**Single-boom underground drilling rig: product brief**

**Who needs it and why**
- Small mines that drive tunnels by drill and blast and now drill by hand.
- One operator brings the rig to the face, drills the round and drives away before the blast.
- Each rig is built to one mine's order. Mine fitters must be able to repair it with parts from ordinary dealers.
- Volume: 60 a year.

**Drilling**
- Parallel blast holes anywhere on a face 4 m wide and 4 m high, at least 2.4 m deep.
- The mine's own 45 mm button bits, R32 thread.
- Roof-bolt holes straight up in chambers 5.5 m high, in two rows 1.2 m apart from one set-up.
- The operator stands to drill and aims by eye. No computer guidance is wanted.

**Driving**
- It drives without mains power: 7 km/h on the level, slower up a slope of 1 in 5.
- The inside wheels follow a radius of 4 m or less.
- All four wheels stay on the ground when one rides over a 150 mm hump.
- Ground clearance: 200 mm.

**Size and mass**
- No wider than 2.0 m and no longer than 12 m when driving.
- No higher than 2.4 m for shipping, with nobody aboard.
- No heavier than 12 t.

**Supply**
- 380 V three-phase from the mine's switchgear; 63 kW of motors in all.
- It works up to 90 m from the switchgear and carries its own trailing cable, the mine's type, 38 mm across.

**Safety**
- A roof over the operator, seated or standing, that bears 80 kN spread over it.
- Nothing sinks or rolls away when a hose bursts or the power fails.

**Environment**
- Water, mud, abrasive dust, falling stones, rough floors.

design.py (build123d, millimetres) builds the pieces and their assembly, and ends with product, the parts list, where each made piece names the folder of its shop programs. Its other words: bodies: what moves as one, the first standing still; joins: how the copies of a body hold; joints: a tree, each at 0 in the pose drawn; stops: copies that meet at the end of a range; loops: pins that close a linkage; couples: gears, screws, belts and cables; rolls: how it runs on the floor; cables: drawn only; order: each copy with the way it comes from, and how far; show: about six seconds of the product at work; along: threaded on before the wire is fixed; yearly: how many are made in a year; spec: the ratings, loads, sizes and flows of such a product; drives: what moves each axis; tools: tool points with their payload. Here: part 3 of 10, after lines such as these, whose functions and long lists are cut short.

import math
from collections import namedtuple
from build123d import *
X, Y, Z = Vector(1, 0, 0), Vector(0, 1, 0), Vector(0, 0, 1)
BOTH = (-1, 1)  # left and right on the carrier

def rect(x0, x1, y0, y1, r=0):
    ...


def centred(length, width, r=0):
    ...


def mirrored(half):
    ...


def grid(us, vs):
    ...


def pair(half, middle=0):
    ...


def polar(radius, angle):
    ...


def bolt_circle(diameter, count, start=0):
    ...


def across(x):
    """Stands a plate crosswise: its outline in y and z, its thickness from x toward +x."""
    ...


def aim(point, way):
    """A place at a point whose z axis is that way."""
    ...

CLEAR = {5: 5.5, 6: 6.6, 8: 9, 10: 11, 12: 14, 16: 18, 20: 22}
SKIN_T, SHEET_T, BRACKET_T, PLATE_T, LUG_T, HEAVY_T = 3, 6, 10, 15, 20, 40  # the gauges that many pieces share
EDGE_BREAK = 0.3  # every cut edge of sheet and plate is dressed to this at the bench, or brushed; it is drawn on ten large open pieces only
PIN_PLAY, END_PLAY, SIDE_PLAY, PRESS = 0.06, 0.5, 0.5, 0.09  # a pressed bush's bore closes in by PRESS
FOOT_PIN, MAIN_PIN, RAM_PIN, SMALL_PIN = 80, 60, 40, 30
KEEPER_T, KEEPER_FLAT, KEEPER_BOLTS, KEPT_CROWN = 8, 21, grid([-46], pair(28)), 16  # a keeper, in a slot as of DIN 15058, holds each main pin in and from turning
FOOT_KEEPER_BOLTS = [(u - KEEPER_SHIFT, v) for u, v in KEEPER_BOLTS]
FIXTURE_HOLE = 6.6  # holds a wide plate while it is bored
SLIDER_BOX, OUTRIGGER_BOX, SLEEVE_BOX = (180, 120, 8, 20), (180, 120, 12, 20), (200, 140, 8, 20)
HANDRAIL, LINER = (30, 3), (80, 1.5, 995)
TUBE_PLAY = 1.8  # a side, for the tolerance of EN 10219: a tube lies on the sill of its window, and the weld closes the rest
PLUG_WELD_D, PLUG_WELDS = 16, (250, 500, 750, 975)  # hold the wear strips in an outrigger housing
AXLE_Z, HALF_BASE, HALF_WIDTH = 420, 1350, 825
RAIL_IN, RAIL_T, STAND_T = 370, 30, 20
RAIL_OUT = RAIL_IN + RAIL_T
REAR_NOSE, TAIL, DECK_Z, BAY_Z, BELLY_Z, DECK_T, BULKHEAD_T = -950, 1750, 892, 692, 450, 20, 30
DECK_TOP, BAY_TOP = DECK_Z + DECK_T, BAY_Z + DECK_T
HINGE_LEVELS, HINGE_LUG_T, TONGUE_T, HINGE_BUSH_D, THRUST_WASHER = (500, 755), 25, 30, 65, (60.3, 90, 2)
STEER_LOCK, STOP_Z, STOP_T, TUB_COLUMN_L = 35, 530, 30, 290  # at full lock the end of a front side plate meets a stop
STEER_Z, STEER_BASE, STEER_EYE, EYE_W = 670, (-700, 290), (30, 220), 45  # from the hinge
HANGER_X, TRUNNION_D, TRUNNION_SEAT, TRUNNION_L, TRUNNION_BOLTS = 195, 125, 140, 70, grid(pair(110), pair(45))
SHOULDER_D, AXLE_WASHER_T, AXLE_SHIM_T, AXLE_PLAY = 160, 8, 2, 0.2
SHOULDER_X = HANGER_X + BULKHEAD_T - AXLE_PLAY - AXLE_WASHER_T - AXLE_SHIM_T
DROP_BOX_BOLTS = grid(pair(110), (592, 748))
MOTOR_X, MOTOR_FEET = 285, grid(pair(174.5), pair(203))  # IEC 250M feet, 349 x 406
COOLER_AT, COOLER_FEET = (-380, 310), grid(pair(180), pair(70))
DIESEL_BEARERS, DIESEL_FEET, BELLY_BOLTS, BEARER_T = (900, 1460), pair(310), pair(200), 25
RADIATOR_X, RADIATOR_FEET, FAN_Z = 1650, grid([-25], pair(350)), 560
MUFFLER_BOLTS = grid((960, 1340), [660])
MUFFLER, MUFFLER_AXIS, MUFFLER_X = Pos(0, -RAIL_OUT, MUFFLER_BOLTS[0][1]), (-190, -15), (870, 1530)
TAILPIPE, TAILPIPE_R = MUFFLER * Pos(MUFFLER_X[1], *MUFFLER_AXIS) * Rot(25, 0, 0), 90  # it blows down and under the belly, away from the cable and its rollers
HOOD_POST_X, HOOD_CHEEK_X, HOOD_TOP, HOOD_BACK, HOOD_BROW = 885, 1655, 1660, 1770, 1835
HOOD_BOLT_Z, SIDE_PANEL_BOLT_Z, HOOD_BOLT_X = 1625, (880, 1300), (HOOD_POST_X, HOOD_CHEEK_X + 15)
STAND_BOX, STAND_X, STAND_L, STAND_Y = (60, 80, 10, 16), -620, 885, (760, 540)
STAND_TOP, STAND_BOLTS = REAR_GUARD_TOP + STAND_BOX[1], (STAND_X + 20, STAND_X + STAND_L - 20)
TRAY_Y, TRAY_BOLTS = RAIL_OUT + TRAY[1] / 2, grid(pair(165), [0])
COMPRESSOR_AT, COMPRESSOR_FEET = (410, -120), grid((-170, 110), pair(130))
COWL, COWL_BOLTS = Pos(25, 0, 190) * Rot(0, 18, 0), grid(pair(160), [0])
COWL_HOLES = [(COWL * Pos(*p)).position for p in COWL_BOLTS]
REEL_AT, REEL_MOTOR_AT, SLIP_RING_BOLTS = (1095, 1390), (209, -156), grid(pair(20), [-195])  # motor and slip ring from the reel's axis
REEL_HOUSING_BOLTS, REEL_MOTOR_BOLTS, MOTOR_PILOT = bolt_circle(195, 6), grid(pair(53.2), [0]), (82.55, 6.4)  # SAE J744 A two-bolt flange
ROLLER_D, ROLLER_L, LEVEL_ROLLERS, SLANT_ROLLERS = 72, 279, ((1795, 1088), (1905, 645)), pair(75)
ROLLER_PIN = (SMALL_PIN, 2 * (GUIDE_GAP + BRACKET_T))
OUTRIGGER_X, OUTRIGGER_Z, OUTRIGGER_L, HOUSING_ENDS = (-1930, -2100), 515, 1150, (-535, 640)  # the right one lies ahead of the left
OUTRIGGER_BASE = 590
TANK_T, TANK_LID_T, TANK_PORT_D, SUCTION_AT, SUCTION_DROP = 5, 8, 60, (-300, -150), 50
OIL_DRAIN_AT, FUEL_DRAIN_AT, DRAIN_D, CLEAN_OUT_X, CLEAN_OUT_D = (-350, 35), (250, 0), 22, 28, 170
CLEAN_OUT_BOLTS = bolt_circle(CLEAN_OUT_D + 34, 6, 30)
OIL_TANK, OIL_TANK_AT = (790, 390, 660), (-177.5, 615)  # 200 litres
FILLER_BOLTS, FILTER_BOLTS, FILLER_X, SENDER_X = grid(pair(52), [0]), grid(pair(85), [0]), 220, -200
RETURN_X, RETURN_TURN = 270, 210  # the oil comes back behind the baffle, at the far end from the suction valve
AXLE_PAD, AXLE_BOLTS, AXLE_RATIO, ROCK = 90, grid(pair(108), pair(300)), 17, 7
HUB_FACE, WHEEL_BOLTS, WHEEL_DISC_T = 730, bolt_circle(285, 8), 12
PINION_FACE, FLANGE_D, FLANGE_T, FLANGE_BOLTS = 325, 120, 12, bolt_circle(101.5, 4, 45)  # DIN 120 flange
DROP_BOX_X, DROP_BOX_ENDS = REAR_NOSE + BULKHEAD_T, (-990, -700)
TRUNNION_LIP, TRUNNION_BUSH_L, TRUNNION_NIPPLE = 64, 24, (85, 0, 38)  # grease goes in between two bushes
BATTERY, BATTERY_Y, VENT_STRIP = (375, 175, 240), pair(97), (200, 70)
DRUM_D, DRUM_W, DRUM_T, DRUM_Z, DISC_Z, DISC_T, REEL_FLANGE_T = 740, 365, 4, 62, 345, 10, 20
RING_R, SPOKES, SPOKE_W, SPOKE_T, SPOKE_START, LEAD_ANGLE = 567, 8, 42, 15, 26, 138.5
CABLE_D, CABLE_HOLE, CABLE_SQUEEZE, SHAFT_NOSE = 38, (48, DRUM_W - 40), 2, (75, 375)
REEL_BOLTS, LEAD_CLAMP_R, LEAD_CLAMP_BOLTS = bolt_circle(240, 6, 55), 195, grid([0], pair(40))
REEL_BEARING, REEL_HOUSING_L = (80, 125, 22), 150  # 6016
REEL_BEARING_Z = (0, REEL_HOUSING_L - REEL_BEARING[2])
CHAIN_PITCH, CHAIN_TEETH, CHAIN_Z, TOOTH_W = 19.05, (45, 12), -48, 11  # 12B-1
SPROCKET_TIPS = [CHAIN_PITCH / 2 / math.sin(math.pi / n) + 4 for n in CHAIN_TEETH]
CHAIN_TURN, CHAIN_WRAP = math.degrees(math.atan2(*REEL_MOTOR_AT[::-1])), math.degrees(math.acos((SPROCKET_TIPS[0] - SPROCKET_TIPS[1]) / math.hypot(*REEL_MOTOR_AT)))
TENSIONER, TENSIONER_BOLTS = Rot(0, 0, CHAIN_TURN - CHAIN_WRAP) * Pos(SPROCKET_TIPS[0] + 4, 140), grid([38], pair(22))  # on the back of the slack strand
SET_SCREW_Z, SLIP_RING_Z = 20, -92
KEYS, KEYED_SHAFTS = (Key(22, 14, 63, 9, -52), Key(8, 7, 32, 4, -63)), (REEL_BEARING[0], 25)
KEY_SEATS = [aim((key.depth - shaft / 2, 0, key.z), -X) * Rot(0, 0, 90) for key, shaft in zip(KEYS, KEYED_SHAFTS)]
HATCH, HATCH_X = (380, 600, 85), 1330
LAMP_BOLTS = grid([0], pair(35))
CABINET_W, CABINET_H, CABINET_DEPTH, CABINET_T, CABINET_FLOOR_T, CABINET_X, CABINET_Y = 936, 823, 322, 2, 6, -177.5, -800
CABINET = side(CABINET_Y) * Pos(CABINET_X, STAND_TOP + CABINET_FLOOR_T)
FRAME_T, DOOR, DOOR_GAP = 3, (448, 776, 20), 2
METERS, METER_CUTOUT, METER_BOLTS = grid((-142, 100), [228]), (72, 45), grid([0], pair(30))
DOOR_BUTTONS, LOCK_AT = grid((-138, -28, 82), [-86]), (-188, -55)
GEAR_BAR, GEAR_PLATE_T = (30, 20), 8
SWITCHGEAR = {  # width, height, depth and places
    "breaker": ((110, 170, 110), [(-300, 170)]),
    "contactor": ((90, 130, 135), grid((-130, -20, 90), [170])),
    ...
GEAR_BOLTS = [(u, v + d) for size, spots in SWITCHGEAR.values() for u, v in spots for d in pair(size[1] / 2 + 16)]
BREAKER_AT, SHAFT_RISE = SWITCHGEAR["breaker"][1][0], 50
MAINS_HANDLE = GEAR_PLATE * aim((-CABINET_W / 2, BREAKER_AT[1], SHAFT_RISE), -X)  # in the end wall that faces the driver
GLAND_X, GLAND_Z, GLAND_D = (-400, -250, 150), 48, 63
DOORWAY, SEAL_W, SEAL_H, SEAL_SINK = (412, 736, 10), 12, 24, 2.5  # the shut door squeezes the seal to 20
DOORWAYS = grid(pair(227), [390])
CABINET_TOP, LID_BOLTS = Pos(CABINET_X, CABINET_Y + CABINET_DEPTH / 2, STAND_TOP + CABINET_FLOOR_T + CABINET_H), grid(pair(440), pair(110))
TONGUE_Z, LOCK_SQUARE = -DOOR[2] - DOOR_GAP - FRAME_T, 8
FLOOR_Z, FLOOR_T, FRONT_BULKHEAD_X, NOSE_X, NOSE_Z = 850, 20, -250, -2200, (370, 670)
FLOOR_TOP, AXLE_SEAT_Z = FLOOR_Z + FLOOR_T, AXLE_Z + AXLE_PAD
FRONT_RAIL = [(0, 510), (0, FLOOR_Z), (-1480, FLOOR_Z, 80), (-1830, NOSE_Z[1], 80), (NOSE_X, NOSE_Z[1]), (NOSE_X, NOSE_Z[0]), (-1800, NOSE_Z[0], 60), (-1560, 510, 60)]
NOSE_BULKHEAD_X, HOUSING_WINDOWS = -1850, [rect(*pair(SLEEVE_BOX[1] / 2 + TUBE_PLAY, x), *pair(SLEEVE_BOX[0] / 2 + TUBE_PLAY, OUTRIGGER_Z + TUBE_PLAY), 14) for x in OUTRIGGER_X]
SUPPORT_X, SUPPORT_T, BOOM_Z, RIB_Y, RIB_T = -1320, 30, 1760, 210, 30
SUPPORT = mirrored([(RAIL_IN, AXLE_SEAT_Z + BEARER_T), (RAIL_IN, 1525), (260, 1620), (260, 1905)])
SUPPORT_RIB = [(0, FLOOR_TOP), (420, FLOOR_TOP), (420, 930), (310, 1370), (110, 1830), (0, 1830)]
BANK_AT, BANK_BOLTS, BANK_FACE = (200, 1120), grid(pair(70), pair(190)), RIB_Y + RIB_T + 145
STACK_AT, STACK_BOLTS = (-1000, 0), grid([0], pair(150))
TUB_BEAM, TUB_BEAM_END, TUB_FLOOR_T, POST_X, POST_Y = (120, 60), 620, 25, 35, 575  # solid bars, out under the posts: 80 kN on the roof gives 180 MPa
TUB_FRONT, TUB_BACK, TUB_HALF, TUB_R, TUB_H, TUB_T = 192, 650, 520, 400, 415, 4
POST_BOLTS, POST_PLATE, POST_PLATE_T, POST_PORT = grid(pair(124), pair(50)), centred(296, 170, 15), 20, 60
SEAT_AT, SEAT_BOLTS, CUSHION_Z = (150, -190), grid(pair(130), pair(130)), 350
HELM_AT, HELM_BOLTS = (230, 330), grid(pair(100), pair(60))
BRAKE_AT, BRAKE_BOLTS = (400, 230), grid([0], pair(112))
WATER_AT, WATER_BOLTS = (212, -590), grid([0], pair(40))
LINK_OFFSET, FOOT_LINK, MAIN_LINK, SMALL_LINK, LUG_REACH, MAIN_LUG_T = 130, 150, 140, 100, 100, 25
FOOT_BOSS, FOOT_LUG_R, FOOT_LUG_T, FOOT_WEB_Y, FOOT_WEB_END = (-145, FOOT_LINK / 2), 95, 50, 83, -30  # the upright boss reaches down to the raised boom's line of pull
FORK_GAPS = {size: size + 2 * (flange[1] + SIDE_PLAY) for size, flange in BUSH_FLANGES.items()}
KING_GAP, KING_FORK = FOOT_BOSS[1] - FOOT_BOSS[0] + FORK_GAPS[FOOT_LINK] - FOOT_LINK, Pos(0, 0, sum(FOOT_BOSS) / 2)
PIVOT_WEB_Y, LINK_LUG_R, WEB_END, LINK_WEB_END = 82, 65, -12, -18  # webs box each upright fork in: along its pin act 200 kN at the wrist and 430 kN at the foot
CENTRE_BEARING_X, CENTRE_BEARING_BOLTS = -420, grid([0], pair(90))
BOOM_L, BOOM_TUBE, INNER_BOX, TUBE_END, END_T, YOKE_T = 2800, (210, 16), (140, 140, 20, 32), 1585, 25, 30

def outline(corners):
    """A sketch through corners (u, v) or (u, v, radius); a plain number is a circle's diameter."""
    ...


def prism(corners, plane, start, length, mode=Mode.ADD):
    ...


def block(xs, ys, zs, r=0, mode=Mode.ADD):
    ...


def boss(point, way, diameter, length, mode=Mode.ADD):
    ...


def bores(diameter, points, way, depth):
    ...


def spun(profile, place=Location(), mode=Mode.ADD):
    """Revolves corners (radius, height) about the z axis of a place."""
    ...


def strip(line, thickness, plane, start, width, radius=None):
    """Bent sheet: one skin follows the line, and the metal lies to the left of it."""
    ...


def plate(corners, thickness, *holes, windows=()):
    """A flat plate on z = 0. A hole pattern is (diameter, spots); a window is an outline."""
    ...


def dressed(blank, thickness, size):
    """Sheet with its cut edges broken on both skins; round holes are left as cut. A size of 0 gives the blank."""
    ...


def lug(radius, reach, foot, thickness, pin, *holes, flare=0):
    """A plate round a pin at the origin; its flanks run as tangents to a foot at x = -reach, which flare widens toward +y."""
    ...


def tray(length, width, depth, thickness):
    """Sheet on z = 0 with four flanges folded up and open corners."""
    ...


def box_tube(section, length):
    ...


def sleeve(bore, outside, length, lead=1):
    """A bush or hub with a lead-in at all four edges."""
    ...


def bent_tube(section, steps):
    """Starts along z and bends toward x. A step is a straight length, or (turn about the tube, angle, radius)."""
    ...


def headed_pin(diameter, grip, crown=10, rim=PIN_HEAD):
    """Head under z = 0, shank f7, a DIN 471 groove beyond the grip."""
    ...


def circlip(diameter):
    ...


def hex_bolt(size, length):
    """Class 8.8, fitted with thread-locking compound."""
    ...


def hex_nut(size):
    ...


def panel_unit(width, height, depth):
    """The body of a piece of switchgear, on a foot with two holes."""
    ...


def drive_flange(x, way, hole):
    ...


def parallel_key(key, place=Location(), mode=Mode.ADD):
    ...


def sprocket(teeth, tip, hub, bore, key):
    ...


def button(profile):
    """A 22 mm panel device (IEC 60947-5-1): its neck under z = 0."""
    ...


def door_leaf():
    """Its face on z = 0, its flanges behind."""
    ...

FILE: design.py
def make_oil_tank_top():
    return plate(centred(OIL_TANK[0] + 12, OIL_TANK[1] + 12, 8), TANK_LID_T, (TANK_PORT_D, [(-FILLER_X, 0)]), (112, [(RETURN_X, 0)]), (CLEAN_OUT_D, [(CLEAN_OUT_X, 0)]),
        (8, [(at + x, y) for at, spots in ((-FILLER_X, FILLER_BOLTS), (RETURN_X, FILTER_BOLTS), (CLEAN_OUT_X, CLEAN_OUT_BOLTS)) for x, y in spots]))


def make_nut_m8():
    return hex_nut(8)


def make_hinge_bush():
    with BuildPart() as piece:
        sleeve(MAIN_PIN + 0.04, HINGE_BUSH_D, TONGUE_T, 0.6)
    return piece.part


def make_thrust_washer():
    return plate(*THRUST_WASHER[1:], (THRUST_WASHER[0], [(0, 0)]))


def make_axle_housing():
    with BuildPart() as piece:
        spun([(0, -295), (TRUNNION_D / 2 - 0.05, -295), (TRUNNION_D / 2 - 0.05, -SHOULDER_X), (SHOULDER_D / 2, -SHOULDER_X), (SHOULDER_D / 2, -190), (120, -170), (175, -70, 60), (175, 70, 60), (120, 170),
            (SHOULDER_D / 2, 190), (SHOULDER_D / 2, SHOULDER_X), (TRUNNION_D / 2 - 0.05, SHOULDER_X), (TRUNNION_D / 2 - 0.05, 295), (0, 295)], across(0))
        boss((0, -600, 0), Y, 160, 1200)
        for s in BOTH:
            boss((0, s * 570, 0), Y * s, 280, HUB_FACE - 25.5 - 570)  # wet brake
            block(pair(135), pair(45, s * 300), (AXLE_PAD - 25, AXLE_PAD), 10)
        bores(CLEAR[20], [(x, y, AXLE_PAD) for x, y in AXLE_BOLTS], -Z, 25)
        bores(50.2, [(0, -HUB_FACE, 0)], Y, 2 * HUB_FACE)
        bores(45.2, [(0, 0, 0)], -X, PINION_FACE)
    return piece.part


def make_axle_hub():
    with BuildPart() as piece:
        spun([(0, 0.5), (25, 0.5), (25, HUB_FACE - 25), (165, HUB_FACE - 25), (165, HUB_FACE), (115, HUB_FACE), (115, 800, 12), (40, 800), (36, 806), (0, 806)])
        bores(20, [(*p, HUB_FACE) for p in WHEEL_BOLTS], -Z, 25)
    return piece.part


def make_axle_pinion():
    with BuildPart() as piece:
        boss((-26, 0, 0), -X, 45, PINION_FACE - 26)
        drive_flange(-PINION_FACE, X, 10)
    return piece.part


def make_trunnion_housing():
    with BuildPart() as piece:
        lip = TRUNNION_D / 2 + 0.5
        spun([(TRUNNION_SEAT / 2 + 1, 0), (138, 0), (139, 1), (139, 25), (87, 25), (85, 27), (85, TRUNNION_L - 2), (83, TRUNNION_L), (lip + 1, TRUNNION_L), (lip, TRUNNION_L - 1),
            (lip, TRUNNION_LIP), (TRUNNION_SEAT / 2, TRUNNION_LIP), (TRUNNION_SEAT / 2, 1)])
        bores(CLEAR[20], TRUNNION_BOLTS, Z, 25)
        bores(6, [TRUNNION_NIPPLE], -X, 20)
    return piece.part


def make_trunnion_bush():
    with BuildPart() as piece:
        sleeve(TRUNNION_D + 0.1 + PRESS, TRUNNION_SEAT + PRESS, TRUNNION_BUSH_L)
    return piece.part


def make_axle_thrust_washer():
    with BuildPart() as washer:
        sleeve(TRUNNION_D + 0.3, SHOULDER_D - 1, AXLE_WASHER_T, 0.5)
    return washer.part


def make_axle_shim():
    return plate(SHOULDER_D, AXLE_SHIM_T, (TRUNNION_D + 0.5, [(0, 0)]))


def make_grease_nipple():
    with BuildPart() as piece:
        with BuildSketch():
            RegularPolygon(3.5, 6, major_radius=False, rotation=30)
        extrude(amount=3)
        spun([(0, -5.5), (2.4, -5.5), (3, -4.9), (3, 3), (2.45, 4.4), (2.45, 5.8), (3.25, 6.8), (3.25, 7.9), (1.6, 10.5), (1, 10.5), (1, 10), (0, 10)])
        with Locations((0, 0, 9.6)):
            Sphere(0.9)
        bores(2.5, [(0, 0, -5.5)], Z, 8.5)
    return piece.part


def make_bolt_m20x50():
    return hex_bolt(20, 50)


def make_drop_box():
    with BuildPart() as piece:
        prism(mirrored([(90, -95, 60), (150, 150, 60), (150, 390, 70)]), Plane.YZ, 0, 180)
        boss((180, 0, 260), X, 190, 40)  # piston motor, SAE C
        block((220, 420), pair(85), (180, 345), 25)
        bores(50.2, [(0, 0, 0)], X, 180)
        bores(20, [(0, y, z - AXLE_Z) for y, z in DROP_BOX_BOLTS], X, 35)
    return piece.part


def make_drop_box_shaft():
    with BuildPart() as piece:
        boss((DROP_BOX_ENDS[0], 0, 0), X, 50, DROP_BOX_ENDS[1] - DROP_BOX_ENDS[0])
        for x, way in zip(DROP_BOX_ENDS, (X, -X)):
            drive_flange(x, way, 10)
    return piece.part


def make_rear_cardan():
    with BuildPart() as piece:
        boss((DROP_BOX_ENDS[1], 0, 0), X, 60, -PINION_FACE - DROP_BOX_ENDS[1])
        for x, way in ((DROP_BOX_ENDS[1], X), (-PINION_FACE, -X)):
            drive_flange(x, way, CLEAR[10])
            boss((x, 0, 0), way, 76, 100)
    return piece.part


def make_bolt_m10x25():
    return hex_bolt(10, 25)


def make_diesel_engine():
    with BuildPart() as piece:
        block((980, 1400), pair(130), (15, 130), 30)  # sump
        block((850, 1500), pair(170), (130, 560), 20)
        block((870, 1480), pair(130), (560, 680), 20)  # head
        block((890, 1460), pair(90), (680, 750), 40)
        boss((760, 0, 270), X, 420, 90)  # SAE 3 flywheel housing
        block((575, 760), pair(105), (165, 375), 25)  # travel pump
        boss((1500, 0, 520), X, 120, 50)
        boss((1550, 0, FAN_Z), X, 460, 35)  # fan
        boss((900, 170, 610), X, 90, 560)  # inlet manifold
        boss((900, -160, 600), X, 80, 560)  # exhaust manifold
        boss((850, 215, 260), X, 115, 260)  # starter
        block((1150, 1290), (160, 260), (210, 315), 15)  # steering pump
        boss((1330, 225, 450), X, 140, 170)  # alternator
        boss((1000, 170, 610), Z, 70, 280)
        boss((940, 150, 950), X, 220, 430)  # air filter
        for x in DIESEL_BEARERS:
            block(pair(45, x), pair(345), (0, 15), 10)
            block(pair(35, x), pair(250), (15, 170))
        bores(CLEAR[16], grid(DIESEL_BEARERS, DIESEL_FEET), Z, 15)
    return piece.part


def make_bolt_m16x35():
    return hex_bolt(16, 35)


def make_belly_guard(edge=EDGE_BREAK):
    blank = plate(rect(845, TAIL, -RAIL_OUT, RAIL_OUT, 30), BEARER_T, (CLEAR[16], grid(DIESEL_BEARERS, BELLY_BOLTS)), (90, [(1190, 0)]))  # with a hole for the sump plug
    return dressed(blank, BEARER_T, edge)


def make_bolt_m16x45():
    return hex_bolt(16, 45)


def make_radiator():
    with BuildPart() as piece:
        block((-50, 60), pair(375), (0, 10), 8)
        block((-40, 50), pair(320), (10, 740))
        for z in (10, 670):
            block((-50, 60), pair(325), (z, z + 80), 15)
        boss((5, 0, 750), Z, 60, 30)
        spun([(242, 0), (245, 0), (245, 40), (242, 40)], aim((-40, 0, BELLY_Z + BEARER_T + FAN_Z - BAY_TOP), -X))  # fan shroud
        bores(CLEAR[12], RADIATOR_FEET, Z, 10)
    return piece.part


def make_bolt_m12x25():
    return hex_bolt(12, 25)


def make_exhaust_cleaner():
    with BuildPart() as piece:
        spun([(0, 0), (40, 0), (40, 30), (95, 60, 20), (95, 560, 20), (40, 590), (40, 660), (0, 660)], aim((MUFFLER_X[0], *MUFFLER_AXIS), X))
        boss((1045, *MUFFLER_AXIS), X, 198, 25)  # band
        prism(bolt_circle(50, 6), Plane(Pos(1100, *MUFFLER_AXIS) * Rot(45, 0, 0)), 85, 30)  # test plug
        for x in (970, 1270):
            boss((x, *MUFFLER_AXIS), -Z, 14, 275)  # drains
        boss((1000, -190, 0), Z, 80, 125)
        boss((1000, -190, 82), Y, 70, 130)
        for x, _ in MUFFLER_BOLTS:
            block(pair(30, x), (-10, 0), (-90, 25))
            block(pair(30, x), (-150, -10), (-90, -60))
        bores(CLEAR[12], [(x, 0, 0) for x, _ in MUFFLER_BOLTS], -Y, 10)
    return piece.part


def make_tailpipe():
    with BuildPart() as piece:
        add(bent_tube((100, 12), [2, (0, 90, TAILPIPE_R), 130]))
        spun([(40, 0), (42, 0), (42, -15), (45, -15), (45, -40), (42, -40), (42, -50), (40, -50)])  # slit socket and band clamp
        boss((-50, -25, -27.5), Y, 14, 50)
    return piece.part


def make_main_motor():
    with BuildPart() as piece:
        spun([(0, -330), (245, -330), (245, -308), (215, -308), (215, 250), (245, 250), (245, 410, 40), (0, 410)], aim((0, 0, 250), X))  # flange, frame and fan cowl
        with Locations(*(Pos(-20, 0, 250) * Rot(turn, 0, 0) for turn in range(40, 141, 10))):
            Box(500, 8, 480)  # cooling ribs
        block(pair(215), pair(245), (0, 30), 10)
        block(pair(200), pair(120), (30, 90))
        block((-200, 30), pair(115), (440, 600), 15)  # terminal box
        bores(24, MOTOR_FEET, Z, 30)
    return piece.part


def make_pump_stack():
    with BuildPart() as piece:
        spun([(0, 0), (240, 0), (240, 20), (150, 40), (115, 170), (0, 170)], aim((0, 0, 0), -X))  # bell housing
        block((-400, -170), pair(100), (-105, 125), 30)  # piston pump for impact, feed and boom
        block((-510, -400), pair(70), pair(80), 20)  # gear pump for rotation
        block((-590, -510), pair(55), pair(60), 20)
    return piece.part


def make_oil_cooler():
    with BuildPart() as piece:
        boss((-260, 0, 75), X, 105, 520)
        for x in pair(180):
            block(pair(20, x), (-85, 50), (0, 10))
            block(pair(20, x), pair(35), (10, 50))
            boss((x, 0, 75), Z, 45, 80)
        bores(CLEAR[10], COOLER_FEET[::2], Z, 10)
    return piece.part


def make_water_pump():
    with BuildPart() as piece:
        block(pair(180), pair(70), (0, 10), 10)
        block(pair(80), pair(60), (10, 80))
        spun([(0, -180), (80, -180, 15), (80, -70), (60, -70), (60, -50), (110, -50), (110, 185, 25), (0, 185)], aim((0, 0, 170), Y))
        boss((0, -130, 170), Z, 45, 120)
        boss((0, -130, 170), -X, 42, 170)  # claw coupling for the mine's water hose
        block(pair(50), (10, 110), (260, 320), 8)
        bores(CLEAR[10], TRAY_BOLTS, Z, 10)
    return piece.part


def make_battery():
    with BuildPart() as piece:
        block(pair(BATTERY[0] / 2 - 4), pair(BATTERY[1] / 2 - 4), (0, 185), 8)
        block(pair(BATTERY[0] / 2), pair(BATTERY[1] / 2), (185, 205), 8)
        block(pair(120), pair(BATTERY[1] / 2), (205, BATTERY[2]), 8)
        prism(centred(*VENT_STRIP, 8), Plane.XY, BATTERY[2], SHEET_T)
        for x in pair(155):
            boss((x, 0, 205), Z, 18, 18)
    return piece.part


def make_main_fuse():
    with BuildPart() as piece:
        block((-20, 32), pair(20), (0, 30), 5)
        bores(18, [(0, 0)], Z, 30)
    return piece.part


def make_battery_cover():
    return plate(rect(-225, 215, -205, 190, 10), SHEET_T, (CLEAR[10], TRAY_BOLTS), windows=[rect(*pair(VENT_STRIP[0] / 2 + 0.2), *pair(VENT_STRIP[1] / 2 + 0.2, y), 8)
        for y in BATTERY_Y])


def make_battery_bolt():
    return hex_bolt(10, 260)


def make_nut_m10():
    return hex_nut(10)


def make_battery_isolator():
    with BuildPart() as piece:
        boss((0, 0, 0), -Z, 22, 40)
        boss((0, 0, 0), Z, 40, 12)
        block(pair(6), (-15, 35), (12, 35), 4)
    return piece.part


def make_panel_nut():
    return hex_nut(22)


def make_bolt_m10x20():
    return hex_bolt(10, 20)


def make_filler_cap():
    with BuildPart() as piece:
        spun([(0, -90), (27, -90), (27, 0), (63, 0), (63, 6), (28, 6), (28, 30), (38, 30), (38, 65, 8), (0, 65)])
        bores(CLEAR[8], FILLER_BOLTS, Z, 6)
    return piece.part


def make_bolt_m8x16():
    return hex_bolt(8, 16)


def make_return_filter():
    with BuildPart() as piece:
        spun([(0, -300), (54, -300), (54, 0), (100, 0), (100, 6), (65, 6), (65, 90, 12), (0, 90)])
        boss((0, 0, 45), Vector(polar(1, RETURN_TURN)), 50, 95)
        bores(CLEAR[8], FILTER_BOLTS, Z, 6)
    return piece.part


def make_suction_valve():
    with BuildPart() as piece:
        prism(centred(130, 76, 30), Plane.XY, SUCTION_DROP - 8, 8)
        boss((0, 0, 0), Z, 58, SUCTION_DROP + 150)  # hose tail, valve and strainer
        boss((0, 0, 28), Y, 12, 42)
        block((-70, 8), (38, 42), pair(6, 28))  # lever
        bores(50, [(0, 0)], Z, SUCTION_DROP + 150)
        bores(CLEAR[8], [(*p, SUCTION_DROP) for p in FILLER_BOLTS], -Z, 8)
    return piece.part


def make_drain_plug():
    with BuildPart() as piece:
        boss((0, 0, 0), -Z, DRAIN_D, 12)
        boss((0, 0, 0), Z, 27, 4)
        prism(bolt_circle(22, 6), Plane.XY, 4, 8)
    return piece.part


def make_tank_cover():
    return plate(CLEAN_OUT_D + 60, SHEET_T, (CLEAR[8], CLEAN_OUT_BOLTS))  # bedded in flange sealant


def make_fuel_sender():
    with BuildPart() as piece:
        spun([(0, -330), (20, -330), (20, 0), (63, 0), (63, 6), (30, 6), (30, 40, 6), (0, 40)])
        bores(CLEAR[8], FILLER_BOLTS, Z, 6)
    return piece.part


def make_compressor():
    with BuildPart() as piece:
        prism([(-230, 0), (230, 0), (230, 300), (-170, 300), (-230, 60)], Plane.XZ, -180, 360)
        prism(centred(600, 600), Plane(COWL), 0, 300, Mode.SUBTRACT)
        boss((-77, -180, 128), -Y, 60, 6)
        bores(10, COMPRESSOR_FEET, Z, 25)
        bores(8, COWL_HOLES, -Plane(COWL).z_dir, 18)
    return piece.part


def make_compressor_cowl():
    with BuildPart() as piece:
        strip(mirrored([(188, -32), (188, SKIN_T)]), SKIN_T, Plane.YZ, -225, 450)
        bores(CLEAR[8], COWL_BOLTS, Z, SKIN_T)
    return piece.part


def make_reel_bearing_housing():
    with BuildPart() as piece:
        seat, (z0, z1) = REEL_BEARING[1] / 2 - 0.01, (REEL_BEARING[2], REEL_BEARING_Z[1])
        spun([(seat + 1, 0), (117, 0), (118, 1), (118, 20), (77, 20), (75, 22), (75, REEL_HOUSING_L - 2), (73, REEL_HOUSING_L), (seat + 1, REEL_HOUSING_L),
            (seat, REEL_HOUSING_L - 1), (seat, z1), (seat - 5, z1), (seat - 5, z0), (seat, z0), (seat, 1)])
        bores(CLEAR[16], REEL_HOUSING_BOLTS, Z, 20)
    return piece.part


def make_reel_bearing_outer_ring():
    with BuildPart() as piece:
        sleeve(102.6, *REEL_BEARING[1:])
    return piece.part


def make_reel_bearing_inner_ring():
    with BuildPart() as piece:
        sleeve(REEL_BEARING[0], 102.4, REEL_BEARING[2])
    return piece.part


def make_reel_shaft():
    with BuildPart() as piece:
        r, nose, end = REEL_BEARING[0] / 2 + 0.005, SHAFT_NOSE[0] / 2, SHAFT_NOSE[1]
        spun([(22, -125), (29, -125), (30, -124), (30, -86), (r - 1, -86), (r, -84), (r, -2.7), (38.25, -2.7), (38.25, -0.05), (r, -0.05), (r, REEL_HOUSING_L),
            (47.5, REEL_HOUSING_L), (47.5, DISC_Z - REEL_FLANGE_T), (nose, DISC_Z - REEL_FLANGE_T), (nose, end - 1), (nose - 1, end), (22, end)])  # hollow for the cable
        parallel_key(KEYS[0], KEY_SEATS[0], Mode.SUBTRACT)
    return piece.part


def make_reel_flange():
    return plate(290, REEL_FLANGE_T, (75.4, [(0, 0)]), (16, REEL_BOLTS))


def make_reel_drum():
    with BuildPart() as piece:
        boss((0, 0, 0), Z, DRUM_D, DRUM_W)
        bores(DRUM_D - 2 * DRUM_T, [(0, 0)], Z, DRUM_W)
        chamfer(piece.edges().filter_by(GeomType.CIRCLE), EDGE_BREAK)
        bores(CABLE_HOLE[0], [(0, 0, CABLE_HOLE[1])], X, DRUM_D)
    return piece.part


def make_reel_disc():
    return plate(DRUM_D - 2 * DRUM_T - 0.2, DISC_T, (75.4, [(0, 0)]), (CLEAR[16], REEL_BOLTS),
        (8, [Vector(LEAD_CLAMP_R, v).rotate(Axis.Z, LEAD_ANGLE) for _, v in LEAD_CLAMP_BOLTS]))


def make_reel_gusset():
    return plate([(0, 0), (0, 66), (-8, 66), (-115, 6), (-115, 0)], SHEET_T)


def make_reel_spoke():
    with BuildPart() as piece:
        with BuildSketch():
            Circle(RING_R - HANDRAIL[0] / 2 - 0.1)
            Circle(DRUM_D / 2 + 0.1, mode=Mode.SUBTRACT)
            Rectangle(SPOKE_W, RING_R, align=(Align.CENTER, Align.MIN), mode=Mode.INTERSECT)
        extrude(amount=SPOKE_T)
    return piece.part


def make_reel_ring():
    with BuildPart() as piece:
        Torus(RING_R, HANDRAIL[0] / 2, rotation=(90, 0, 0))
        Torus(RING_R, HANDRAIL[0] / 2 - HANDRAIL[1], rotation=(90, 0, 0), mode=Mode.SUBTRACT)
    return piece.part


def make_bolt_m16x40():
    return hex_bolt(16, 40)


def make_circlip_80():
    return circlip(80)


def make_reel_motor():
    with BuildPart() as piece:
        extrude(outline(centred(132, 96, 40)), 15)
        block(pair(36), pair(46), (15, 160), 15)
        bores(CLEAR[12], REEL_MOTOR_BOLTS, Z, 15)
        boss((0, 0, 0), -Z, *MOTOR_PILOT)
        bores(25.2, [(0, 0, 60)], -Z, 70)
    return piece.part


def make_reel_motor_shaft():
    with BuildPart() as piece:
        boss((0, 0, 59.8), -Z, KEYED_SHAFTS[1], 142)
        parallel_key(KEYS[1], KEY_SEATS[1], Mode.SUBTRACT)
    return piece.part


def make_bolt_m12x35():
    return hex_bolt(12, 35)


def make_reel_key():
    with BuildPart() as piece:
        parallel_key(KEYS[0])
        chamfer(piece.edges().filter_by(Axis.Z, reverse=True), 0.6)
    return piece.part


def make_motor_key():
    with BuildPart() as piece:
        parallel_key(KEYS[1])
        chamfer(piece.edges().filter_by(Axis.Z, reverse=True), 0.3)
    return piece.part


def make_reel_sprocket():
    with BuildPart() as piece:
        sprocket(CHAIN_TEETH[0], SPROCKET_TIPS[0], 120, KEYED_SHAFTS[0] + 0.04, KEYS[0])
    return piece.part


def make_motor_sprocket():
    with BuildPart() as piece:
        sprocket(CHAIN_TEETH[1], SPROCKET_TIPS[1], 52, KEYED_SHAFTS[1] + 0.02, KEYS[1])
    return piece.part


def make_set_screw():
    with BuildPart() as piece:
        boss((0, 0, 0), -Z, 10, 16)
        prism(bolt_circle(5.8, 6), Plane.XY, -5, 5, Mode.SUBTRACT)
    return piece.part


def make_reel_chain():
    with BuildPart() as piece:
        for rise, half, mode in ((4, 9, Mode.ADD), (-12, 9, Mode.SUBTRACT), (0.05, 5.84, Mode.SUBTRACT)):
            big, small = (tip + rise for tip in SPROCKET_TIPS)
            span = math.hypot(*REEL_MOTOR_AT)
            u, v = polar(1, CHAIN_WRAP)
            with BuildSketch():
                with BuildLine():
                    wrap = ThreePointArc((big * u, big * v), (-big, 0), (big * u, -big * v))
                    nose = ThreePointArc((span + small * u, -small * v), (span + small, 0), (span + small * u, small * v))
                    Line(wrap @ 1, nose @ 0)
                    Line(nose @ 1, wrap @ 0)
                make_face()
            extrude(amount=half, both=True, mode=mode)
    return piece.part


def make_chain_tensioner():
    with BuildPart() as piece:
        block((20, 56), pair(36), (CHAIN_Z - 12, -STAND_T), 4)
        prism([(20, -34), (8, -34), (0, -12, 40), (0, 12, 40), (8, 34), (20, 34)], Plane.XY, CHAIN_Z - 10, 20)  # shoe
        bores(10, [(*p, -STAND_T) for p in TENSIONER_BOLTS], -Z, 20)
    return piece.part


def make_slip_ring_stator():
    with BuildPart() as piece:
        boss((0, 0, SLIP_RING_Z - 28), -Z, 180, 85)
        block(pair(35), (-210, 0), (SLIP_RING_Z - 55, SLIP_RING_Z - 35))
        block(pair(35), (-210, -180), (SLIP_RING_Z - 55, -STAND_T))  # torque arm
        bores(90.2, [(0, 0, SLIP_RING_Z)], -Z, 100.2)
        bores(10, [(*p, -STAND_T) for p in SLIP_RING_BOLTS], -Z, 20)
    return piece.part


def make_slip_ring_rotor():
    with BuildPart() as piece:
        boss((0, 0, SLIP_RING_Z), -Z, 90, 100)
        bores(60.04, [(0, 0, SLIP_RING_Z)], -Z, 80)
        bores(10, [(0, 0, SLIP_RING_Z - 13)], X, 50)
    return piece.part


def make_bolt_m10x35():
    return hex_bolt(10, 35)


def make_trailing_cable():
    with BuildPart() as piece:
        core, layers, turns, pitch = DRUM_D / 2 + 0.1, 4, 9, CABLE_D - 1
        with BuildSketch(Plane.XZ):
            with Locations((core + CABLE_D / 2 + pitch * (layers - 1) / 2, 0)):
                Rectangle(pitch * (layers - 1), pitch * (turns - 1))
                with GridLocations(pitch, pitch, layers, turns):
                    Circle(CABLE_D / 2)
        revolve(axis=Axis.Z)
    return piece.part


def make_lead_clamp():
    with BuildPart() as piece:
        strip(mirrored([(-55, 0), (-20, 0), (-20, CABLE_D - CABLE_SQUEEZE)]), 2, Plane.YZ, -20, 40)
        bores(CLEAR[8], LEAD_CLAMP_BOLTS, Z, 2)
    return piece.part


def make_hub_ring():
    seat = (SHAFT_NOSE[0] - PRESS) / 2
    with BuildPart() as piece:
        spun([(seat + 1, -15), (45, -15), (46, -14), (46, 6), (44, 8), (28, 8), (23, 5), (21.5, 2), (21.5, 0), (seat, 0), (seat, -14)])  # a bell mouth for the cable
    return piece.part


def make_drum_grommet():
    bore, seat = CABLE_D / 2 + 0.5, CABLE_HOLE[0] / 2 - 0.1
    with BuildPart() as piece:
        spun([(bore, -1.5), (seat + 2, -1.5), (seat + 2, 0), (seat, 0), (seat, DRUM_T + 1), (seat + 3, DRUM_T + 1), (seat + 3, DRUM_T + 4), (bore, DRUM_T + 4)])
    return piece.part


def make_guide_roller():
    with BuildPart() as piece:
        sleeve(SMALL_PIN + 0.5, ROLLER_D, ROLLER_L, 2)
    return piece.part


def make_roller_pin():
    return headed_pin(*ROLLER_PIN)


def make_circlip_30():
    return circlip(30)


def make_hood_side(edge=EDGE_BREAK):
    blank = plate(rect(HOOD_POST_X - 25, HOOD_CHEEK_X + 30, 850, 1595, 8), SKIN_T, (CLEAR[8], grid(HOOD_BOLT_X, SIDE_PANEL_BOLT_Z)), windows=[rect(x, x + 300, z, z + 25, 8) for x,
        z in grid((960, 1300), range(960, 1510, 60))])
    return dressed(blank, SKIN_T, edge)


def make_hood_top():
    with BuildPart() as piece:
        edge = RAIL_OUT + SKIN_T
        strip([(edge, HOOD_TOP - 58), (edge, HOOD_TOP), (-edge, HOOD_TOP), (-edge, HOOD_TOP - 58)], SKIN_T, Plane.YZ, 730, HOOD_BROW - 730)
        bores(CLEAR[8], [(x, -edge, HOOD_BOLT_Z) for x in HOOD_BOLT_X], Y, 2 * edge)
        block(pair(150, HATCH_X), pair(250), pair(SKIN_T, HOOD_TOP), 30, Mode.SUBTRACT)  # air inlet
    return piece.part


def make_air_scoop():
    with BuildPart() as piece:
        strip([(HATCH[1] / 2, 0), (HATCH[1] / 2, HATCH[2]), (-HATCH[1] / 2, HATCH[2]), (-HATCH[1] / 2, 0)], SKIN_T, Plane.YZ, -HATCH[0] / 2, HATCH[0])
    return piece.part


def make_tail_lamp():
    with BuildPart() as piece:
        block(pair(32), pair(48), (0, 52), 10)
        bores(8, LAMP_BOLTS, Z, 14)
    return piece.part


def make_stop_button():
    with BuildPart() as piece:
        button([(13, 8), (13, 18), (22, 18), (22, 32, 8), (0, 32)])
    return piece.part


def make_cabinet_floor():
    return plate(rect(*pair(CABINET_W / 2), 0, CABINET_DEPTH), CABINET_FLOOR_T, (CLEAR[10], [(x - CABINET_X, -y - CABINET_Y) for x, y in grid(STAND_BOLTS, STAND_Y)]))

def make_cabinet_body():
    with BuildPart() as piece:
        half = CABINET_W / 2
        strip([(half, 0), (half, CABINET_DEPTH), (-half, CABINET_DEPTH), (-half, 0)], CABINET_T, Plane.XY, 0, CABINET_H)
        bores(GLAND_D + 0.5, [(x - CABINET_X, CABINET_DEPTH, GLAND_Z) for x in GLAND_X], -Y, CABINET_T)  # cable entries
        bores(22.5, [MAINS_HANDLE.position - CABINET.position], X, CABINET_T)
    return piece.part


def make_gear_plate_bar():
    with BuildPart() as piece:
        block(pair(GEAR_BAR[0] / 2), pair(GEAR_BAR[1] / 2), pair(330))
    return piece.part


def make_gear_plate():
    return plate(centred(770, 620, 5), GEAR_PLATE_T, (8, GEAR_BOLTS))


def make_cabinet_front():
    return plate(rect(*pair(CABINET_W / 2), -CABINET_FLOOR_T, CABINET_H), FRAME_T, windows=[rect(*pair(DOORWAY[0] / 2, u), *pair(DOORWAY[1] / 2, v), DOORWAY[2]) for u,
        v in DOORWAYS])


def make_cabinet_rim():
    return plate(centred(CABINET_W, CABINET_DEPTH, 5), GEAR_PLATE_T, (8, LID_BOLTS), windows=[centred(CABINET_W - 110, CABINET_DEPTH - 50, 20)])


def make_door_hinge_pin_half():
    with BuildPart() as piece:
        spun([(0, -40), (3, -40), (8, -30), (8, 0), (4.5, 0), (4.5, 24), (0, 24)])
    return piece.part


def make_left_door():
    with BuildPart() as piece:
        door_leaf()
        for u, v in METERS:
            block(pair(METER_CUTOUT[0] / 2, u), pair(METER_CUTOUT[1] / 2, v), (-CABINET_T, 0), mode=Mode.SUBTRACT)
            bores(CLEAR[5], [(u + a, v + b) for a, b in METER_BOLTS], -Z, CABINET_T)
        bores(22.5, DOOR_BUTTONS, -Z, CABINET_T)
    return piece.part


def make_door_lap():
    return plate(centred(16, 700, 2), 1.5)  # the right door shuts on it


def make_right_door():
    with BuildPart() as piece:
        door_leaf()
        bores(22.5, [LOCK_AT], -Z, CABINET_T)
    return piece.part


def make_door_hinge_socket_half():
    with BuildPart() as piece:
        spun([(4.6, 0), (8, 0), (8, 30), (3, 40), (0, 40), (0, 25), (4.6, 25)])
    return piece.part


def make_panel_meter():
    with BuildPart() as piece:
        block(pair(46), pair(36), (0, 11), 3)
        block(pair(METER_CUTOUT[0] / 2 - 0.5), pair(METER_CUTOUT[1] / 2 - 0.5), (-55, 0))
        bores(5, METER_BOLTS, Z, 9)
    return piece.part


def make_bolt_m5x10():
    return hex_bolt(5, 10)


def make_pilot_lamp():
    with BuildPart() as piece:
        button([(15, 8), (15, 20, 6), (0, 20)])
    return piece.part


def make_selector_switch():
    with BuildPart() as piece:
        button([(0, 8)])
        block(pair(30), pair(32), (0, 5), 4)
        block(pair(6), pair(22), (5, 30), 4)
    return piece.part


def make_lock_barrel():
    with BuildPart() as piece:
        spun([(5.1, -18), (11, -18), (11, 0), (17, 0), (15, 8), (5.1, 8)])
    return piece.part


def make_lock_handle():
    with BuildPart() as piece:
        boss((0, 0, TONGUE_Z), Z, 10, 45)
        boss((0, 0, TONGUE_Z), Z, 18, 6.8)
        block(pair(11), (-14, 115), (8.2, 24), 9)
        boss((0, 0, 8.2), Z, 34, 19)  # key cylinder
        block(pair(1), pair(5), (20, 28), mode=Mode.SUBTRACT)
        block(pair(LOCK_SQUARE / 2), pair(LOCK_SQUARE / 2), (TONGUE_Z - 2.5, TONGUE_Z))
        bores(6, [(0, 0, TONGUE_Z - 2.5)], Z, 14)
    return piece.part


def make_main_breaker():
    with BuildPart() as piece:
        panel_unit(*SWITCHGEAR["breaker"][0])
    return piece.part


def make_mains_handle():
    with BuildPart() as piece:
        button([(0, 8)])
        block(pair(34), pair(34), (0, 8), 6)
        block(pair(9), (-30, 50), (8, 40), 6)
        bores(8, [(-9, 35, 24)], X, 18)  # for a padlock
        block(pair(4), pair(4), (SWITCHGEAR["breaker"][0][0] / 2 - CABINET_W / 2 - BREAKER_AT[0], 0))  # its shaft, as far as the breaker's side drive
    return piece.part


def make_contactor():
    with BuildPart() as piece:
        panel_unit(*SWITCHGEAR["contactor"][0])
    return piece.part


def make_protection_relay():
    with BuildPart() as piece:
        panel_unit(*SWITCHGEAR["relay"][0])
    return piece.part


def make_motor_starter():
    with BuildPart() as piece:
        panel_unit(*SWITCHGEAR["starter"][0])
    return piece.part


def make_transformer():
    with BuildPart() as piece:
        panel_unit(*SWITCHGEAR["transformer"][0])
    return piece.part


def make_charger():
    with BuildPart() as piece:
        panel_unit(*SWITCHGEAR["charger"][0])
    return piece.part


def make_terminal_rail():
    with BuildPart() as piece:
        panel_unit(*SWITCHGEAR["terminals"][0])
    return piece.part


def make_cable_gland():
    with BuildPart() as piece:
        prism(bolt_circle(78, 6), Plane.XY, 0, 8)
        spun([(0, -10), (GLAND_D / 2, -10), (GLAND_D / 2, 32, 8), (0, 32)])
        bores(CABLE_D + 1, [(0, 0, -10)], Z, 42)
    return piece.part


def make_gland_nut():
    return hex_nut(GLAND_D)


def make_door_seal():
    return plate(centred(DOORWAY[0] + 2 * SEAL_W, DOORWAY[1] + 2 * SEAL_W, DOORWAY[2] + SEAL_W), SEAL_H, windows=[centred(*DOORWAY)])


def make_lock_tongue():
    return plate(rect(-42, 10, -10, 10, 5), FRAME_T, windows=[centred(LOCK_SQUARE + 0.1, LOCK_SQUARE + 0.1)])


def make_bolt_m6x10():
    return hex_bolt(6, 10)


def make_rain_lid():
    with BuildPart() as piece:
        tray(CABINET_W + 60, CABINET_DEPTH + 70, 42, CABINET_T)  # bedded on the rim in sealant
        bores(CLEAR[8], LID_BOLTS, Z, CABINET_T)
    return piece.part


def make_front_bulkhead():
    return plate(rect(-RAIL_IN, RAIL_IN, 490, FLOOR_Z), BULKHEAD_T,
        windows=[rect(*pair(85, y), *pair(80 if y else 70, STEER_Z), 30) for y in (0, *pair(238))])


def make_front_side_plate(edge=EDGE_BREAK):
    return dressed(plate(FRONT_RAIL, RAIL_T, windows=HOUSING_WINDOWS), RAIL_T, edge)


def make_hinge_lug():
    return lug(100, -FRONT_BULKHEAD_X, 290, HINGE_LUG_T, MAIN_PIN, (10, KEEPER_BOLTS), (FIXTURE_HOLE, grid([-120], pair(70))))


def make_steering_lug():
    return lug(45, RAIL_IN - STEER_BASE[1], 104, LUG_T, RAM_PIN)


def make_front_belly_plate():
    return plate(rect(-930, FRONT_BULKHEAD_X - BULKHEAD_T, -RAIL_IN, RAIL_IN), BEARER_T, (90, grid(STEER_BASE[:1], pair(STEER_BASE[1]))),
        (12, [(CENTRE_BEARING_X, y) for _, y in CENTRE_BEARING_BOLTS]), windows=[rect(-760, -450, -140, 140, 80)])


def make_axle_seat():
    return plate(rect(-160, 160, 210, RAIL_IN), BEARER_T, (20, AXLE_BOLTS[1::2]))


def make_boom_support_plate():
    return plate([*SUPPORT, (-200, SUPPORT[0][1]), (-120, 640, 40), (120, 640, 40), (200, SUPPORT[0][1])], SUPPORT_T, windows=[rect(-120, 120, 980, 1200, 50)])


def make_nose_plate():
    return plate(rect(-RAIL_OUT, RAIL_OUT, *NOSE_Z), RAIL_T)


def make_nose_deck():
    return plate(rect(NOSE_X, -1860, 8 - RAIL_OUT, RAIL_OUT - 8), BEARER_T)  # closes the box round the outriggers


def make_front_cross_member():
    return plate(rect(-RAIL_IN, RAIL_IN, AXLE_SEAT_Z, FLOOR_Z), BULKHEAD_T, windows=[rect(-150, 150, 620, 780, 60)])


def make_nose_bulkhead():
    return plate(rect(-RAIL_IN, RAIL_IN, *NOSE_Z), BULKHEAD_T)


def make_nose_web():
    return plate(rect(NOSE_X, NOSE_BULKHEAD_X, NOSE_Z[0], OUTRIGGER_Z - SLEEVE_BOX[0] / 2), RAIL_T)  # under the tail of each extended beam


def make_boom_shelf():
    return plate(rect(-1455, SUPPORT_X, 8 - RAIL_OUT, RAIL_OUT - 8), FLOOR_T)


def make_outrigger_housing():
    with BuildPart() as piece:
        box_tube(SLEEVE_BOX, HOUSING_ENDS[1] - HOUSING_ENDS[0])
        bores(SMALL_PIN + 0.25, [(0, -SLEEVE_BOX[1] / 2, OUTRIGGER_BASE - HOUSING_ENDS[0])], Y, SLEEVE_BOX[1])
        for way, span in ((X, SLEEVE_BOX[0]), (Y, SLEEVE_BOX[1])):
            bores(PLUG_WELD_D, [Z * z - way * span / 2 for z in PLUG_WELDS], way, span)
    return piece.part


def make_housing_collar():
    return plate(centred(SLEEVE_BOX[0] + 80, SLEEVE_BOX[1] + 50, 30), LUG_T,
        windows=[rect(*pair(SLEEVE_BOX[0] / 2 + TUBE_PLAY, -TUBE_PLAY), *pair(SLEEVE_BOX[1] / 2 + TUBE_PLAY), 14)])


def make_wear_strip():
    return plate(rect(*pair(LINER[0] / 2), 0, LINER[2], 3), LINER[1])  # greased; its gauge is picked to leave 0.5 between the tubes as measured


def make_floor():
    return plate(rect(SUPPORT_X + SUPPORT_T, 0, 8 - RAIL_OUT, RAIL_OUT - 8), FLOOR_T, (12, [(STACK_AT[0] + x, y) for x, y in STACK_BOLTS]),
        (70, grid(STEER_BASE[:1], pair(STEER_BASE[1]))), windows=[rect(-860, -780, -150, 150, 25)])


def make_support_rib():
    return plate(SUPPORT_RIB, RIB_T, (12, [(BANK_AT[0] + u, BANK_AT[1] + v) for u, v in BANK_BOLTS]))


def make_support_stiffener():
    return plate(rect(0, 55, -RIB_Y, RIB_Y), RIB_T)


def make_pivot_lug():
    return lug(95, LUG_REACH, 250, MAIN_LUG_T, MAIN_PIN, (10, KEEPER_BOLTS), (FIXTURE_HOLE, grid([-65], pair(45))))


def make_anchor_lug():  # its keeper lies in front, clear of the swing lug
    return lug(FOOT_LUG_R, LUG_REACH, 260, FOOT_LUG_T, FOOT_PIN, (10, [(-u, v) for u, v in FOOT_KEEPER_BOLTS]), (FIXTURE_HOLE, grid([-60], pair(50))))


def make_swing_lug():  # as wide as the ribs behind it
    return lug(FOOT_LUG_R, LUG_REACH, 2 * (RIB_Y + RIB_T), FOOT_LUG_T, FOOT_PIN, (10, FOOT_KEEPER_BOLTS), (FIXTURE_HOLE, grid([-55], pair(135))))


def make_pivot_web():
    return plate(rect(-LUG_REACH, WEB_END, *pair(FORK_GAPS[MAIN_LINK] / 2)), LUG_T)


def make_foot_web():
    return plate(rect(-LUG_REACH, FOOT_WEB_END, *pair(KING_GAP / 2)), END_T)


def make_tub_column():
    with BuildPart() as piece:
        prism(centred(*TUB_BEAM), Plane.XY, 0, TUB_COLUMN_L)
    return piece.part


def make_tub_beam():
    with BuildPart() as piece:
        prism(centred(*TUB_BEAM), Plane.XY, 0, 2 * TUB_BEAM_END)
    return piece.part


def make_tub_floor():
    with BuildPart() as piece:
        half = [(660, -120, 20), (660, 240, 20), (TUB_HALF + 6, 240), (TUB_HALF + 6, TUB_BACK + 6, TUB_R + 10)]
        extrude(outline([(x, y, *r) for y, x, *r in mirrored(half)]), TUB_FLOOR_T)
        bores(16, [(POST_X + u, y + v) for y in pair(POST_Y) for u, v in POST_BOLTS], Z, TUB_FLOOR_T)
        bores(40, grid([POST_X], pair(POST_Y)) + [HELM_AT], Z, TUB_FLOOR_T)
        bores(30, grid([POST_X + POST_PORT], pair(POST_Y)), Z, TUB_FLOOR_T)
        bores(10, [(at[0] + u, at[1] + v) for at, spots in ((SEAT_AT, SEAT_BOLTS), (HELM_AT, HELM_BOLTS), (WATER_AT, WATER_BOLTS), (BRAKE_AT, BRAKE_BOLTS))
            for u, v in spots], Z, TUB_FLOOR_T)
    return piece.part


def make_tub_wall():
    with BuildPart() as piece:
        strip([(TUB_FRONT, -TUB_HALF), (TUB_BACK, -TUB_HALF), (TUB_BACK, TUB_HALF), (TUB_FRONT, TUB_HALF)], TUB_T, Plane.XY, 0, TUB_H, TUB_R)
    return piece.part
